**Background**

Builders of legged robots make their own joint actuators and run the machines through long trials. They need a frameless outer-rotor brushless motor: a loose stator and a loose rotor, built straight into the joint. The joint supplies bearings, housing, gearing, encoder and inverter. The gearing sits inside the stator. A failed motor is replaced as a kit, so every kit must fit alike.

**Goals**

- 1.0 N m continuous up to 3,000 rpm, and 3.0 N m for two seconds.
- 3,300 rpm running light on 48 V.
- Smooth turning at low speed.
- Kit mass at most 250 g; rotor inertia at most 2 kg cm².
- 5,000 kits a year, at a middle price.

**Constraints**

- The inverter gives 10 A continuous and 30 A for two seconds (crest, per lead).
- The stator seats on a plain aluminium spigot, 60 mm f7, with no room for screws, always at the same angle.
- The spigot and the three leads are on the fixed side. The turning carrier, machined to suit the rotor, comes from the other side.
- The housing bore is 100 mm. The fitted motor may take 22 mm along the axis, leads apart.
- The joint's bearings hold the rotor within 0.1 mm of the spigot's axis.
- At least 1 mm between the winding and anything that moves.
- Air is at 40 °C. The path from winding to air is 2.5 K/W or better.
- Winding to core withstands 500 V.
- Each loose ring bears a squeeze of 80 N across its diameter without permanent set.
- At least 40 mm of each lead is ready for soldering.

The maker is a motor firm with presses, machining, winding, moulding, impregnation, coating and test benches. It buys castings, magnets, wire, bearings, electronics and special processes from outside.

The designer's answer:

**1. What sizes the motor**

The joint's bearings carry all outside loads. The motor has to make torque, lose its heat through the 60 mm bore, and survive handling while its rings are loose. Three cases govern: 1.0 N m at 3,000 rpm for heat, 3.0 N m for saturation, and the 80 N squeeze for the thin rings.

**2. Diameter: an 81 mm stator**

The bore is fixed, so a change of diameter goes into the depth of the slots.

- At 74 mm the slot area falls from about 32 to 17 mm². Copper loss at equal torque rises by (81/74)² × 32/17, to some 43 W. With 8 W of iron loss over 2.5 K/W, the winding would pass 165 °C, too hot beside magnets that bear 150 °C.
- At 89 mm the teeth grow by 4 mm and add 24 g of steel, and the rotor gains 8 g. That takes the kit over 250 g before any extra copper.

At 81 mm, with a 10 mm stack, the rotor is 89 mm outside and leaves 5.5 mm to the housing.

**3. 36 teeth and 42 poles**

With 12 poles, each pole would carry 3.5 times the flux. At 1.6 T over the magnets' length, the rotor ring would need a wall of 3.8 mm and weigh about 118 g, which breaks both the mass and the inertia limits. On 36 teeth, the coils would also span three teeth each and stand taller.

With one coil on each tooth, 48 poles would also work, but the winding factor is 0.866 and the motor cogs 144 times a turn. With 42 poles the factor is 0.933 and it cogs 252 times, in smaller steps. The price is a field of 21 × 50 = 1,050 Hz at 3,000 rpm.

**4. Core: thin sheet, slim teeth**

Eddy loss grows with the square of sheet thickness, so 0.35 mm sheet would have three times that of 0.2 mm. The core is 50 sheets of 0.2 mm in M270-35A electrical steel.

- Necks are 2.2 mm wide: 35 µWb over 2.2 × 10 mm is 1.6 T.
- The yoke is 1.5 mm deep and carries half of that flux, at 1.2 T. Under 80 N it bends at 0.318 × 80 × 30.75 / 3.75 = 209 MPa. A 1.0 mm yoke would reach about 465 MPa and take a set.
- A half-round notch, 1 mm wide, clocks the sheets, the winder and the joint. It lies under a tooth, where the yoke is backed by the neck.

**5. Insulation: fused epoxy, no bobbins**

Neighbouring coils pass 0.65 mm apart at the closest. Bobbins with 0.5 mm walls would move each coil out by 0.3 mm and almost close that gap. Epoxy powder is 0.2 mm thick in the slots and 0.3 mm on the end faces. The bore stays bare for heat and fit.

**6. Winding: a star of two parallel branches**

Each phase has two branches of six coils, with 18.5 turns a coil, so 111 turns in series.

- Back EMF is √3 × 21 × 111 × 0.933 × 35 µWb = 0.132 V s/rad.
- Torque is 0.866 × 0.132 = 0.114 N m per ampere of crest current.

A single branch would need half the turns in 0.85 mm wire, which is stiffer to lay round a coated neck 2.6 mm wide. Two branches use 0.6 mm copper.

The half turn brings each coil out at the opposite face. The two coils of a pair join underneath, and all other ends come out on the lead side. Each branch is one unbroken wire from lead to star point. The two star joints are sleeved and tucked into slots.

**7. Air gap and magnets**

The gap is 0.5 mm. Bearing error takes 0.1 mm and spigot play up to 0.045 mm, which leaves about 0.35 mm for roundness and the film on the tips. A 1 mm gap would cut the field by about a fifth: 1.5/2.5 against 1.5/2.0 of the magnet's remanence.

The magnets are N42SH blocks, 10 × 5 × 1.5 mm, good to 150 °C. Rotation presses them into the ring, so they need no cage.

**8. Rotor ring: back iron and mount in one**

The ring is S355 steel, 85.2 mm inside, with a 1.9 mm wall. At 1.0 mm, 80 N would stress it to about 470 MPa, above its yield of 355 MPa.

It is 14 mm high, 4 mm more than the magnets. The joint's carrier bonds into this free band. A 10 mm ring would leave only its narrow rim or its outside to bond to, and a grip outside adds diameter and inertia. The band faces away from the leads and holds a flat carrier 1.7 mm clear of the lower end turns. The carrier's spigot may be bored to 82 mm at the smallest.

**9. Heat**

- Copper: 1.5 × 0.155 Ω × 9² = 19 W. Iron: about 8 W, an estimate to be tested.
- 27 W × 2.5 K/W is 67 K, so the winding runs at about 107 °C. Up to 2.9 K/W it stays within 120 °C.
- At 28 A, 182 W heats 54 g of copper by 9 K a second, or 18 K in two seconds.

**Making, at 5,000 kits a year**

- **Laminations:** 250,000 a year pay for a progressive die. The strip comes with bonding varnish, so the stack needs no rivets or welds across the flux path.
- **Coils:** flyer-wound on the coated teeth. The openings between coated heads are 1.75 mm at the narrowest, for 0.63 mm wire.
- **Rotor ring:** turned from tube, bore and outside in one chucking to keep the thin wall even, then e-coated black.
- **Bought:** magnets, enamelled wire of class 200, epoxy powder, tin solder, PVDF heat-shrink sleeves.

**Leads**

Each lead is the starts of its phase's two branches, stripped, twisted and soldered over more than 50 mm. There is no plug, board or sensor. The joint's builder adds flexible wire, sleeves and strain relief.

**Assembly**

1. Stack 50 sheets on a keyed mandrel and bond them under heat.
2. Mask the bore, coat and cure the stack, and hone the bore to 60 H7.
3. Wind the six branches.
4. Twist and dip the leads. Solder the star points, sleeve them and tuck them in.
5. Varnish and bake, keeping leads, bore and tips clean. Test winding to core at 500 V.
6. Glue the magnets into the ring through a comb, flush with one rim, poles alternating.
7. Pack the rings apart.

In the joint, the leads, which are packed lying across the bore, are first bent aside. The stator is then bonded on its spigot, which enters from the lead side, and the ring to its carrier. The rotor then goes on from the other side, magnets first, with a guided tool and a plastic shim, because the magnets pull hard. Both bonds have to be broken by heat, which spoils the motor, so service means a new kit.

**Check against the brief**

| Target | Verdict |
|---|---|
| 1.0 N m continuous | Not shown yet: 9 × 0.114, less 0.025 for iron drag, is 1.0 with 1 A in hand, but the 35 µWb is an estimate. The flux with warm magnets has to be worked out; torque and heat to be tested in the joint |
| 1.0 N m at 3,000 rpm | To be tested: back EMF and resistance take 44 of 45.6 V, leaving little for inductance, which has to be calculated before release |
| 3.0 N m for two seconds | Open: 28 × 0.114 × 0.94 = 3.0, and the full 30 A give only 3.2; the last factor, for saturation, is an estimate that needs a field calculation, then a test |
| 3,300 rpm light | To be tested: 0.95 × 48 / 0.132 gives 3,300 rpm with no margin |
| Smooth turning | To be tested |
| 250 g | Met: 215 g specified; the pieces add up to about 223 g |
| 2 kg cm² | Met: 57 g at 43.6 mm and 24 g at 41.8 mm give 1.5 |
| 100 mm housing, 22 mm long | Met: 89 mm and 18.3 mm |
| Spigot and angle | Spigot met: 0.03 to 0.09 mm of play; hot, the aluminium outgrows the core and stresses the yoke by at most 11 × 10⁻⁶ × 87 × 200,000 = 191 MPa, under its yield. Angle open: the spigot is plain, so a bonding tool must locate the notch, and it isn't in the model yet |
| Carrier opposite the leads | Met |
| 1 mm round the winding | Met: 1.6 mm at the closest, 1.4 mm with bearing error and spigot play |
| 500 V | To be tested on every wound stator |
| 80 N squeeze | Met: stator 209 MPa against a yield of about 435, ring 132 MPa against 355 |
| Kits that fit alike | Stator met by the H7 bore; the ring's coated band still needs a tolerance |
| Leads of 40 mm | Met: over 50 mm |
| Middle price | Not costed |

**Weak spots still open**

- Stronger magnets would give torque but take speed, and the speed has no margin. If it falls short, the coils must go to 17.5 turns: some 3,490 rpm, but 3.0 N m then takes nearly all of the 30 A.
- M270-35A is by its standard a 0.35 mm sheet. Strip of 0.2 mm has to be ordered as a matching thin grade, such as NO20, with bonding varnish.
- The winding programme, with its changes of hand and long unbroken runs, has still to be proved.
- The leads are bare until the builder sleeves them.
- There is no temperature sensor, so the inverter must limit the peaks by time. The buyer has yet to confirm that it can.

design.py (build123d, millimetres) builds the pieces and their assembly, and ends with product, the parts list, where each made piece names the folder of its shop programs. Its other words: bodies: what moves as one, the first standing still; joins: how the copies of a body hold; joints: a tree, each at 0 in the pose drawn; flexible: thin and springy; cables: drawn only; order: each copy with the way it comes from, and how far; show: about six seconds of the product at work; hosted: borne by the machine named in part_of; part_of: the larger machine; in_place: wound, tied or threaded where it sits; yearly: how many are made in a year; spec: the ratings, loads, sizes and flows of such a product; drives: what moves each axis.

FILE: design.py
"""Frameless outer-rotor brushless motor kit, size 36 slots, 42 poles, three phases in star, each of two parallel branches.

The kit is two loose rings, which lie side by side as they are delivered. The host machine bonds the stator on a spigot
that enters from the lead side, and takes the three leads out on that side. The rotor is turned over and goes on from
the other side, to ROTOR_FITTED, so that its free band and the host's turning carrier face away from all the wiring.
"""
import math

from build123d import *


UP = Vector(0, 0, 1)

# Stator core
STATOR_D = 81
BORE_D = 60  # H7, honed in the bonded and coated stack; on the host's spigot, 60 f7, it leaves 0.03 to 0.09 for retaining compound
BORE_LEAD_IN = 0.3  # at both mouths, through the epoxy down to the steel
ROOT_D = 63
TEETH = 36
TOOTH_ANGLE = 360 / TEETH
NECK_W = 2.2
HEAD_W = 4.8
HEAD_T = 0.9
HEAD_AT = STATOR_D / 2 - HEAD_T
SLOT_R = 0.4  # inside corners of a slot
HEAD_R = 0.2  # corners under a head
NOTCH_W = 1  # clocks the sheets in the stack, the stack in the winder and the stator in the host
NOTCH_ANGLE = 45  # the notch lies under the last tooth
FIRST_TOOTH = NOTCH_ANGLE + TOOTH_ANGLE
SHEET_T = 0.2  # thin, for a field of over 1 kHz; with its bonding varnish
SHEETS = 50
STACK_H = SHEETS * SHEET_T
EPOXY_T = 0.2  # in the slots; the bore is masked, and the tips keep only a film
EPOXY_END_T = 0.3  # on the end faces
EPOXY_EDGE_R = 0.25  # it flows round every edge but those of the bore

# Coils: the copper of two neighbours fills 0.32 of a slot
COPPER_D = 0.6
ENAMEL_T = 0.015  # grade 1, class 200: the wire comes with it; at the stripped ends tin takes its place
WIRE_D = COPPER_D + 2 * ENAMEL_T
WIRE_PITCH = 0.64
TURNS = 18.5  # a coil, in two layers
FIRST_LAYER = 22  # passes through the slots, two a turn
WIRE_BOW = 0.1  # the wire bears on the tooth's corners and stands off its flanks
WIRE_BEND_R = 0.9
PHASES = "ACB"  # the order of the coil pairs round the stator
PAIRS = TEETH // 2
BRANCHES = {"rear": 1, "front": -1}  # from the leads, each runs its way round half of the stator to its star point
COIL_START = ROOT_D / 2 + EPOXY_T + WIRE_D / 2
INNER_R = NECK_W / 2 + EPOXY_T + WIRE_BOW + WIRE_D / 2  # end turns of the first layer
OUTER_R = INNER_R + WIRE_PITCH  # and of the second
END_TURN_SINK = 0.42  # their centres lie this far inside the stack
TURN_LOW = math.hypot(OUTER_R, WIRE_PITCH / 2) + WIRE_D / 2  # the stator stands on its lower end turns
CORE_Z = TURN_LOW - END_TURN_SINK
TURN_HIGH = CORE_Z + STACK_H - END_TURN_SINK

# Links lie on the coils, and the starts of the six branches lie in two layers on the links
LINK_Z = TURN_HIGH + OUTER_R + WIRE_PITCH
LINK_LEAN = (7, 3)  # degrees inward, where a link leaves a coil and where it reaches the next
BUNDLE_PITCH = 0.7
LANE_R = {"A": 32.7, "C": 34, "B": 35.3}  # where each phase's two wires lie in the bundle
LANE_ENTRY = 9  # degrees that an end takes to reach its lane
BUNDLE_LIFT = -14  # at this angle the bundle leaves the coils

# Star points, one for each half. The three finishes are free tails: they are held up clear of the coils, their stripped
# ends are twisted and soldered, and the joint is sleeved and pushed down into a slot, where the varnish locks it
STAR_ANGLE = {"rear": 230, "front": 240}  # slots that no link crosses
STAR_AT = 33.2  # near the slot's root, where the coils have one layer only
STAR_TWIST_R = 0.39
STAR_L = 9  # one turn of twist
STAR_BARE = 7  # stripped and soldered
STAR_LEAN = {"rear": ((10, 0), (7, 0)), "front": ((3, 3), (8, 2))}  # as LINK_LEAN, for the two longer tails
SLEEVE_BORE, SLEEVE_D, SLEEVE_L = 1.4, 1.7, 12  # as shrunk; it laps the enamel by 3, and is pinched shut beyond the tips
SLEEVE_END = 1
SLEEVE_Z = CORE_Z - 0.6
STAR_Z = SLEEVE_Z + 2 * SLEEVE_END  # the tips

# Leads: each is the starts of a phase's two branches, which run on unbroken from the coils
TINNED_FROM = -38  # from this angle they are stripped, twisted and dipped in solder
TINNED_R = {"A": 33.6, "C": 35.2, "B": 36.6}
TINNED_Z = {"A": 20.6, "C": 18, "B": 20.6}  # C runs under the others: 1 mm of air at least parts the bare metal of two phases
LEAD_HEADING = Vector(-0.5, -0.8, 0.3).normalized()
LEAD_WAY = {
    "A": [(16, -32.5, 22.5), (4.5, -31.5, 23), (-6, -25, 21.5), (-16, -17, 22)],
    "C": [(16.5, -33.5, 20), (4, -32, 20.3), (-8, -27.5, 21), (-18, -20.5, 22)],
    "B": [(17, -35.5, 23), (4, -34.5, 24), (-9, -31, 25), (-25, -25, 28)],
}
TWIST_PITCH = 4.5
TWIST_START = 60  # degrees from upright, where the two wires meet
TWIST_R = 0.33
SOLDER_BORE = 0.7  # a twisted wire, cut square to its lead
SOLDER_T = 0.06  # what the dip leaves on the wires

# Rotor
POLES = 42
POLE_ANGLE = 360 / POLES
AIR_GAP = 0.5
MAGNET_L, MAGNET_W, MAGNET_T = 10, 5, 1.5  # they cover 0.82 of the circumference
MAGNET_EDGE_R = 0.25
MAGNET_AT = STATOR_D / 2 + AIR_GAP
RING_D = 89
RING_BORE = 85.2  # leaves 0.04 to 0.1 for coat and glue; the band over the magnets takes the spigot of the host's carrier
RING_H = 14  # until the host carries them, the ring bears a squeeze of 130 N and the stator's yoke 100 N, at 0.6 of yield
RING_CHAMFER = 0.3
# In the host: on the stator's axis, band downward, magnets centred on the stack. A flat carrier on the band's rim clears the
# lower end turns by 1.7, and its spigot may reach in to 82; the leads and the bundle stand at the ring's open end.
ROTOR_FITTED = Location((0, 0, CORE_Z + (STACK_H + MAGNET_L) / 2), (180, 0, 0))
ROTOR_AT = (-4.5, 92, 0)  # as delivered
ROTOR_CLOCK = 90

# Ratings, from the winding and the magnets
SUPPLY_V = 48
TOOTH_FLUX = 35e-6  # Wb: N42SH over this gap, less leakage; 1.6 T in a neck
WINDING_FACTOR = 0.933
SERIES_TURNS = TEETH / len(PHASES) / len(BRANCHES) * TURNS
BACK_EMF = math.sqrt(3) * POLES / 2 * SERIES_TURNS * WINDING_FACTOR * TOOTH_FLUX  # 0.13 V s/rad between two leads: 72 rpm a volt
TORQUE_CONSTANT = math.sqrt(3) / 2 * BACK_EMF  # 0.11 N m an ampere of crest current
RATED_A, PEAK_A = 9, 28  # crest, in a lead; the peak for two seconds
SATURATION = 0.94  # what the teeth leave of the torque constant at the peak current
RATED_NM = round(RATED_A * TORQUE_CONSTANT, 1)
PEAK_NM = round(PEAK_A * TORQUE_CONSTANT * SATURATION, 1)
TOP_RPM = 3300  # running light, 0.95 of SUPPLY_V over BACK_EMF; about 3000 under the rated torque

# Heat at the rated torque and 3000 rpm, with the winding at 120 C in air of 40 C; the magnets bear 150 C
PHASE_OHMS = 0.155  # hot; 0.11 at 20 C
COPPER_LOSS_W = 1.5 * PHASE_OHMS * RATED_A**2  # 19 W
IRON_LOSS_W = 8  # 95 W/kg at 1050 Hz, with or without load
HOST_K_PER_W = (120 - 40) / (COPPER_LOSS_W + IRON_LOSS_W)  # 3 at most, from the winding through bore and spigot to the air


def polar(radius, angle, z=0):
    return Vector(radius, 0, z).rotate(Axis.Z, angle)


def azimuth(point):
    return math.degrees(math.atan2(point.Y, point.X))


def from_axis(point):
    return math.hypot(point.X, point.Y)


def tooth_outline(coat=0):
    """Neck and head with their share of the yoke, grown by a coat everywhere but at the tip."""
    root, neck, head, under = ROOT_D / 2 + coat, NECK_W / 2 + coat, HEAD_W / 2 + coat, HEAD_AT - coat
    foot, tip = math.sqrt(root**2 - neck**2), math.sqrt((STATOR_D / 2) ** 2 - head**2)
    with BuildSketch() as tooth:
        with BuildLine():
            RadiusArc(polar(root, -TOOTH_ANGLE / 2), (foot, -neck), -root)
            Polyline((foot, -neck), (under, -neck), (under, -head), (tip, -head))
            mirror(about=Plane.XZ)
            RadiusArc((tip, -head), (tip, head), -STATOR_D / 2)
            Polyline(polar(root, -TOOTH_ANGLE / 2), (0, 0), polar(root, TOOTH_ANGLE / 2))
        make_face()
        fillet(tooth.vertices().filter_by(lambda v: math.isclose(abs(v.Y), neck)), SLOT_R - coat)
        fillet(tooth.vertices().filter_by(lambda v: math.isclose(abs(v.Y), head) and math.isclose(v.X, under)), HEAD_R + coat)
    return tooth.sketch


def core_outline():
    rim = tooth_outline().edges().filter_by(lambda edge: from_axis(edge @ 0.5) > BORE_D / 2)
    return Face(Wire([edge.rotate(Axis.Z, k * TOOTH_ANGLE) for k in range(TEETH) for edge in rim])).clean()


def bore_outline():
    with BuildSketch() as bore:
        Circle(BORE_D / 2)
        with Locations((BORE_D / 2, 0)):
            Circle(NOTCH_W / 2)
    return bore.sketch


def make_lamination():
    with BuildPart() as lamination:
        extrude(core_outline(), SHEET_T, UP)
        extrude(bore_outline(), SHEET_T, UP, mode=Mode.SUBTRACT)
    return lamination.part


def make_core_insulation():
    """The skin of epoxy that is fused on the bonded stack, and on which the coils are wound without bobbins."""
    with BuildPart() as tooth:
        extrude(Plane.XY.offset(-EPOXY_END_T) * tooth_outline(EPOXY_T), STACK_H + 2 * EPOXY_END_T, UP)
        fillet(tooth.faces().filter_by(Plane.XY).edges().filter_by(lambda edge: from_axis(edge @ 0.5) > BORE_D / 2), EPOXY_EDGE_R)
        Hole(BORE_D / 2)
        chamfer(tooth.edges(Select.LAST).filter_by(GeomType.CIRCLE), BORE_LEAD_IN)
        extrude(tooth_outline(), STACK_H, UP, mode=Mode.SUBTRACT)
    with BuildPart() as skin:
        with PolarLocations(0, TEETH):
            add(tooth.part)
        extrude(bore_outline(), 2 * STACK_H, both=True, mode=Mode.SUBTRACT)
    return skin.part


def wire_path(stations):
    """Straights and arcs through stations (point, heading), without a kink."""
    edges = []
    for (a, out), (b, into) in zip(stations, stations[1:]):
        chord = b - a
        way = chord.normalized()
        if way == out == into:
            edges.append(Edge.make_line(a, b))
        elif way * 2 * way.dot(out) == out + into:
            edges.append(Edge.make_tangent_arc(a, out, b))
        else:  # two arcs with tangents of equal length
            along, spread = chord.dot(out + into), 2 * (1 - out.dot(into))
            leg = chord.length**2 / (along + math.sqrt(along**2 + spread * chord.length**2))
            p, q = a + out * leg, b - into * leg
            middle = (p + q) / 2
            edges += [Edge.make_tangent_arc(a, out, middle), Edge.make_tangent_arc(middle, (q - p).normalized(), b)]
    return edges


def backwards(stations):
    return [(point, -heading) for point, heading in reversed(stations)]


def leave(station, z, way):
    """The wire comes out of a slot, and bends over at height z to run that way."""
    point, heading = station
    corner = Vector(point.X, point.Y, z)
    return [(corner - heading * WIRE_BEND_R, heading), (corner + way * WIRE_BEND_R, way)]


def enter(station, z, way):
    """The wire runs that way at height z, and bends into a slot."""
    point, heading = station
    return backwards(leave((point, -heading), z, -way))


def coil_passes():
    """The radius of each pass through a slot. The first layer runs out to the head, and the second comes back on it."""
    half_pitches = [*range(FIRST_LAYER + 1), *range(FIRST_LAYER - 2, 0, -1)][: round(2 * TURNS)]
    return [COIL_START + step * WIRE_PITCH / 2 for step in half_pitches]


def coil(tooth, side, down):
    """The first pass lies on that side of the tooth."""
    stations = []
    for k, radius in enumerate(coil_passes()):
        across = side * (-1) ** k * (INNER_R if k < FIRST_LAYER else OUTER_R)
        spot = Vector(radius, across).rotate(Axis.Z, FIRST_TOOTH + tooth * TOOTH_ANGLE)
        rising = [(spot + UP * TURN_LOW, UP), (spot + UP * TURN_HIGH, UP)]
        stations += backwards(rising) if down == (k % 2 == 0) else rising
    return stations


def half_of(branch):
    return list(range(PAIRS))[:: BRANCHES[branch]][: PAIRS // 2]


def pairs_of(phase, branch):
    return [pair for pair in half_of(branch) if PHASES[pair % len(PHASES)] == phase]


def pair_teeth(pair, sense):
    return (2 * pair, 2 * pair + 1)[::sense]


def pair_side(pair, sense):
    """Each pair is of opposite hand to the one before: A a, c C, B b, a A, C c, b B."""
    return sense if pair % 2 else -sense


def coil_pair(pair, sense):
    """Two neighbouring coils of opposite hand."""
    side, (near, far) = pair_side(pair, sense), pair_teeth(pair, sense)
    first, second = coil(near, side, True), coil(far, side, False)
    way = (second[0][0] - first[-1][0]).normalized()
    under = TURN_LOW - OUTER_R  # the wire crosses under the teeth
    return first + leave(first[-1], under, way) + enter(second[0], under, way) + second


def round_stator(angle, sense, lean=0):
    """The heading round the stator at that angle, leaning inward."""
    return polar(1, angle + sense * (90 + lean))


def link(finish, start, sense, leans=LINK_LEAN):
    """From one pair to the next of its branch. It winds inward, so that the links of the three phases lie side by side."""
    out, into = (round_stator(azimuth(point), sense, lean) for (point, _), lean in zip((finish, start), leans))
    return leave(finish, LINK_Z, out) + enter(start, LINK_Z, into)


def twisted(frames, radius, pitch):
    """Stations of a wire that lies at that radius on the x of each frame."""
    swirl = radius * 2 * math.pi / pitch
    return [(frame.origin + frame.x_dir * radius, (frame.z_dir + frame.y_dir * swirl).normalized()) for frame in frames]


def to_star(finish, phase, branch):
    """From a branch's last coil down into the star point. Two tails come side by side; that of the half's last coil lies over them."""
    sense, angle = BRANCHES[branch], STAR_ANGLE[branch]
    lane = abs(half_of(branch)[-1] - pairs_of(phase, branch)[-1])
    out = polar(1, angle + sense * (90 - 120 * lane))
    mouth = (polar(STAR_AT, angle, SLEEVE_Z + SLEEVE_L) + out * STAR_TWIST_R, -UP)
    if lane:
        tail = link(finish, mouth, sense, STAR_LEAN[branch][lane - 1])
    else:
        way, z = Vector(mouth[0].X - finish[0].X, mouth[0].Y - finish[0].Y).normalized(), LINK_Z + BUNDLE_PITCH
        tail = leave(finish, z, way) + enter(mouth, z, way)
    frames = [Plane(polar(STAR_AT, angle, STAR_Z + STAR_L * (1 - k / 3)), x_dir=out.rotate(Axis.Z, -20 - 120 * k), z_dir=-UP) for k in range(4)]
    return [*tail, mouth, *twisted(frames, STAR_TWIST_R, STAR_L)]


def lead_frames(phase, a_turn):
    """Planes along a lead's middle line from its root to its tip, so many a turn. Their x turns with the twist."""
    way = [polar(TINNED_R[phase], TINNED_FROM, TINNED_Z[phase]), *map(Vector, LEAD_WAY[phase])]
    middle = Edge.make_spline(way, tangents=[LEAD_HEADING, (way[-1] - way[-2]).normalized()])
    frames = []
    for k in range(int(middle.length / TWIST_PITCH * 3) * a_turn // 3 + 1):
        at = k / a_turn * TWIST_PITCH / middle.length
        along = middle % at
        out = (UP - along * along.Z).normalized().rotate(Axis((0, 0, 0), along), TWIST_START + 360 * k / a_turn)
        frames.append(Plane(middle @ at, x_dir=out, z_dir=along))
    return frames


def lead_wire(phase, sense):
    """The bare end of a branch, twisted with that of the phase's other branch."""
    return twisted(lead_frames(phase, 3), sense * TWIST_R, TWIST_PITCH)


def from_lead(start, phase, sense):
    """From the tip of a lead along the bundle to a branch's first coil. The rear branches lie on the front ones."""
    z, angle = LINK_Z + (2 if sense > 0 else 1) * BUNDLE_PITCH, azimuth(start[0])
    lane = [(polar(LANE_R[phase], a, z), round_stator(a, 1)) for a in (BUNDLE_LIFT, angle - LANE_ENTRY)]
    return backwards(lead_wire(phase, sense)) + lane + enter(start, z, round_stator(angle, 1))


def winding_path(phase, branch):
    """One unbroken wire: from the tip of the lead through six coils, in three pairs with links between them, to the star point."""
    sense = BRANCHES[branch]
    pairs = [coil_pair(pair, sense) for pair in pairs_of(phase, branch)]
    stations = from_lead(pairs[0][0], phase, sense) + pairs[0]
    for pair in pairs[1:]:
        stations += link(stations[-1], pair[0], sense) + pair
    return wire_path(stations + to_star(stations[-1], phase, branch))


def make_coil_winding(phase, branch):
    path = winding_path(phase, branch)
    with BuildPart() as wire:
        with BuildSketch(Plane(path[0] @ 0, z_dir=path[0] % 0)):
            Circle(WIRE_D / 2)
        sweep(path=Wire(path), clean=False)
    return wire.part


def make_star_sleeve():
    with BuildPart() as sleeve:
        with BuildSketch():
            Circle(SLEEVE_D / 2)
        extrude(amount=SLEEVE_L)
        chamfer(sleeve.edges().sort_by(Axis.Z)[0], SLEEVE_END / 2)
        with Locations((0, 0, SLEEVE_L)):
            Hole(SLEEVE_BORE / 2, SLEEVE_L - SLEEVE_END)
    return sleeve.part


def make_lead_solder(phase):
    """The solder that one dip leaves on a lead's two bare wires: it joins the two branches along the whole twist."""
    frames = lead_frames(phase, 9)
    middle, helix = (Edge.make_spline([frame.origin + frame.x_dir * radius for frame in frames]) for radius in (0, TWIST_R))
    with BuildPart() as solder:
        with BuildSketch(frames[0]):
            with Locations((TWIST_R, 0), (-TWIST_R, 0)):
                Circle(SOLDER_BORE / 2 + SOLDER_T)
                Circle(SOLDER_BORE / 2, mode=Mode.SUBTRACT)
        sweep(path=middle, binormal=helix, clean=False)
    return solder.part


def make_rotor_ring():
    """The back iron, which closes the flux from each magnet to its neighbours."""
    with BuildPart() as ring:
        with BuildSketch(Plane.XZ) as wall:
            with Locations((RING_BORE / 2, 0)):
                Rectangle((RING_D - RING_BORE) / 2, RING_H, align=Align.MIN)
            chamfer(wall.vertices(), RING_CHAMFER)
        revolve(axis=Axis.Z)
    return ring.part


def make_magnet():
    """Magnetised through its thickness, with its north pole toward +x."""
    with BuildPart() as magnet:
        Box(MAGNET_T, MAGNET_W, MAGNET_L, align=(Align.CENTER, Align.CENTER, Align.MIN))
        fillet(magnet.edges(), MAGNET_EDGE_R)
    return magnet.part


if __name__ == "__main__":
    lamination, magnet, sleeve = make_lamination(), make_magnet(), make_star_sleeve()
    core = Location((0, 0, CORE_Z), (0, 0, NOTCH_ANGLE))
    rotor = Location(ROTOR_AT, (0, 0, ROTOR_CLOCK))
    # Every second magnet is turned over, so that north and south face the stator in turn.
    poles = [rotor * Rot(0, 0, k * POLE_ANGLE) * Pos(MAGNET_AT + MAGNET_T / 2, 0, 0) * Rot(0, 0, 180 * k) for k in range(POLES)]
    assembly = Compound(children=[
        *[core * Pos(0, 0, k * SHEET_T) * lamination for k in range(SHEETS)],  # Lamination
        core * make_core_insulation(),  # Core insulation-1
        Location() * make_coil_winding("A", "rear"),  # Coil winding A rear-1
        Location() * make_coil_winding("A", "front"),  # Coil winding A front-1
        Location() * make_coil_winding("B", "rear"),  # Coil winding B rear-1
        Location() * make_coil_winding("B", "front"),  # Coil winding B front-1
        Location() * make_coil_winding("C", "rear"),  # Coil winding C rear-1
        Location() * make_coil_winding("C", "front"),  # Coil winding C front-1
        Location() * make_lead_solder("A"),  # Lead solder A-1
        Location() * make_lead_solder("B"),  # Lead solder B-1
        Location() * make_lead_solder("C"),  # Lead solder C-1
        *[Pos(polar(STAR_AT, angle, SLEEVE_Z)) * sleeve for angle in STAR_ANGLE.values()],  # Star sleeve
        rotor * make_rotor_ring(),  # Rotor ring-1
        *[pole * magnet for pole in poles],  # Magnet
    ])

SHEET_COPIES = [f"Lamination-{k + 1}" for k in range(SHEETS)]
MAGNET_COPIES = [f"Magnet-{k + 1}" for k in range(POLES)]
WIRES = [f"{phase} {branch}" for branch in BRANCHES for phase in PHASES]
SLEEVE_COPIES = {branch: f"Star sleeve-{k + 1}" for k, branch in enumerate(STAR_ANGLE)}

product = {
    "name": "Frameless outer-rotor brushless motor",
    "yearly": 5000,
    "part_of": "robot joint actuator",
    "pieces": {
        "Lamination": {"folder": "lamination", "material": "electrical steel M270-35A", "finish": "#474b3f paint", "inside": "steel"},
        "Core insulation": {"bought": f"epoxy insulating powder resin, class H, fused on {EPOXY_T} to {EPOXY_END_T} thick", "material": "resin", "finish": "#47602a plastic", "grams": 3},
        # Soft winding wire, which comes enamelled in this colour. The flyer winder lays it on the core, and strips its two ends.
        **{f"Coil winding {wire}": {"folder": "winding_" + wire.lower().replace(" ", "_"), "material": "copper", "finish": "#c23a14 paint", "flexible": True} for wire in WIRES},
        **{f"Lead solder {phase}": {"bought": "tin solder Sn99.3Cu0.7, from the dip pot", "material": "tin", "finish": "tin", "grams": 0.1} for phase in PHASES},
        "Star sleeve": {"bought": f"heat-shrink sleeve 2.4/1.2, PVDF, 175 C, {SLEEVE_L} long", "material": "PVDF", "finish": "black plastic", "grams": 0.02, "flexible": True},
        "Rotor ring": {"folder": "rotor_ring", "material": "structural steel S355", "finish": "black paint"},
        "Magnet": {"bought": f"neodymium block magnet {MAGNET_L} x {MAGNET_W} x {MAGNET_T}, N42SH, nickel plated, magnetised through its thickness",
                   "material": "neodymium", "finish": "nickel", "grams": 0.56},
    },
    "bodies": {"stator": SHEET_COPIES, "rotor": ["Rotor ring-1", *MAGNET_COPIES]},
    "joins": [
        *[[lower, upper, "glue"] for lower, upper in zip(SHEET_COPIES, SHEET_COPIES[1:])],
        *[[sheet, "Core insulation-1", "glue"] for sheet in SHEET_COPIES],
        # The coils are wound tight on the teeth; the dip varnish bonds them to the core, and the links and the bundle to them.
        *[[f"Coil winding {wire}-1", "Core insulation-1", "glue"] for wire in WIRES],
        # The star points, on stripped wire. The varnish also bonds each sleeve to its wires and into its slot.
        *[[f"Coil winding {a} {branch}-1", f"Coil winding {b} {branch}-1", "solder"] for branch in BRANCHES for a, b in zip(PHASES, PHASES[1:])],
        *[[f"Coil winding {phase} {branch}-1", SLEEVE_COPIES[branch], "glue"] for branch in BRANCHES for phase in PHASES],
        # Each lead is soldered through in one dip, on stripped wire.
        *[[f"Coil winding {phase} {branch}-1", f"Lead solder {phase}-1", "solder"] for branch in BRANCHES for phase in PHASES],
        # The magnets are set through a comb, flush with the lower rim, in epoxy that cures under 70 C.
        *[[pole, "Rotor ring-1", "glue"] for pole in MAGNET_COPIES],
    ],
    "joints": [{"name": "rotor", "type": "hinge", "on": "stator", "moves": "rotor", "at": ROTOR_AT, "axis": [0, 0, 1], "hosted": True}],
    "drives": [{"joint": "rotor", "by": ["Coil winding A rear-1", "Magnet-1"], "rated": RATED_NM, "peak": PEAK_NM, "speed": TOP_RPM * 360 / 60, "brake": False}],
    # Supply: the host's three-phase inverter on 48 V, 9 A rated and 28 A for seconds, soldered to the bare leads A, B and C.
    # From each lead two branches of 0.22 ohm run to the two star points: 0.22 ohm between two leads, 11 A/mm2 at the rated torque.
    # The kit has no cable, plug, board, sensor or brake: the encoder, the fuse, the stop circuit and the leads' sleeves and grip are the host's.
    # The heat, 27 W at the rated point, leaves through the bore into the host's spigot: see HOST_K_PER_W.
    "cables": [],
    "order": [
        {"put": [SHEET_COPIES[0]]},
        *[{"put": [sheet], "from": [0, 0, 1], "travel": 15} for sheet in SHEET_COPIES[1:]],  # on an expanding mandrel with a key in the notch
        {"put": ["Core insulation-1"], "in_place": "poured"},  # sprayed on as powder, with the bore masked, and cured; then the bore is honed
        *[{"put": [f"Coil winding {wire}-1"], "in_place": "wound"} for wire in WIRES],  # then the stripped starts are twisted in twos, the finishes in threes
        *[{"put": [f"Lead solder {phase}-1"], "in_place": "poured"} for phase in PHASES],  # dipped, held up clear of the coils
        *[{"put": [copy], "in_place": "threaded"} for copy in SLEEVE_COPIES.values()],  # shrunk on and tucked in; then the stator is varnished and baked
        {"group": "rotor", "steps": [
            {"put": ["Rotor ring-1"]},
            {"put": MAGNET_COPIES[::2], "from": [0, 0, 1], "travel": 20},  # south poles inward
            {"put": MAGNET_COPIES[1::2], "from": [0, 0, 1], "travel": 20},  # north poles inward
        ]},
        {"put": ["@rotor"], "from": [0, 0, 1], "travel": 30},  # laid beside the stator
    ],
    "show": [
        {"move": {"rotor": -30}, "seconds": 1},
        {"move": {"rotor": 0}, "seconds": 1},
        {"move": {"rotor": 360}, "seconds": 4, "steady": True},
    ],
    "spec": {"grams": 215, "volts": SUPPLY_V, "loads": [{"joint": "rotor", "newton_metres": PEAK_NM}]},
}
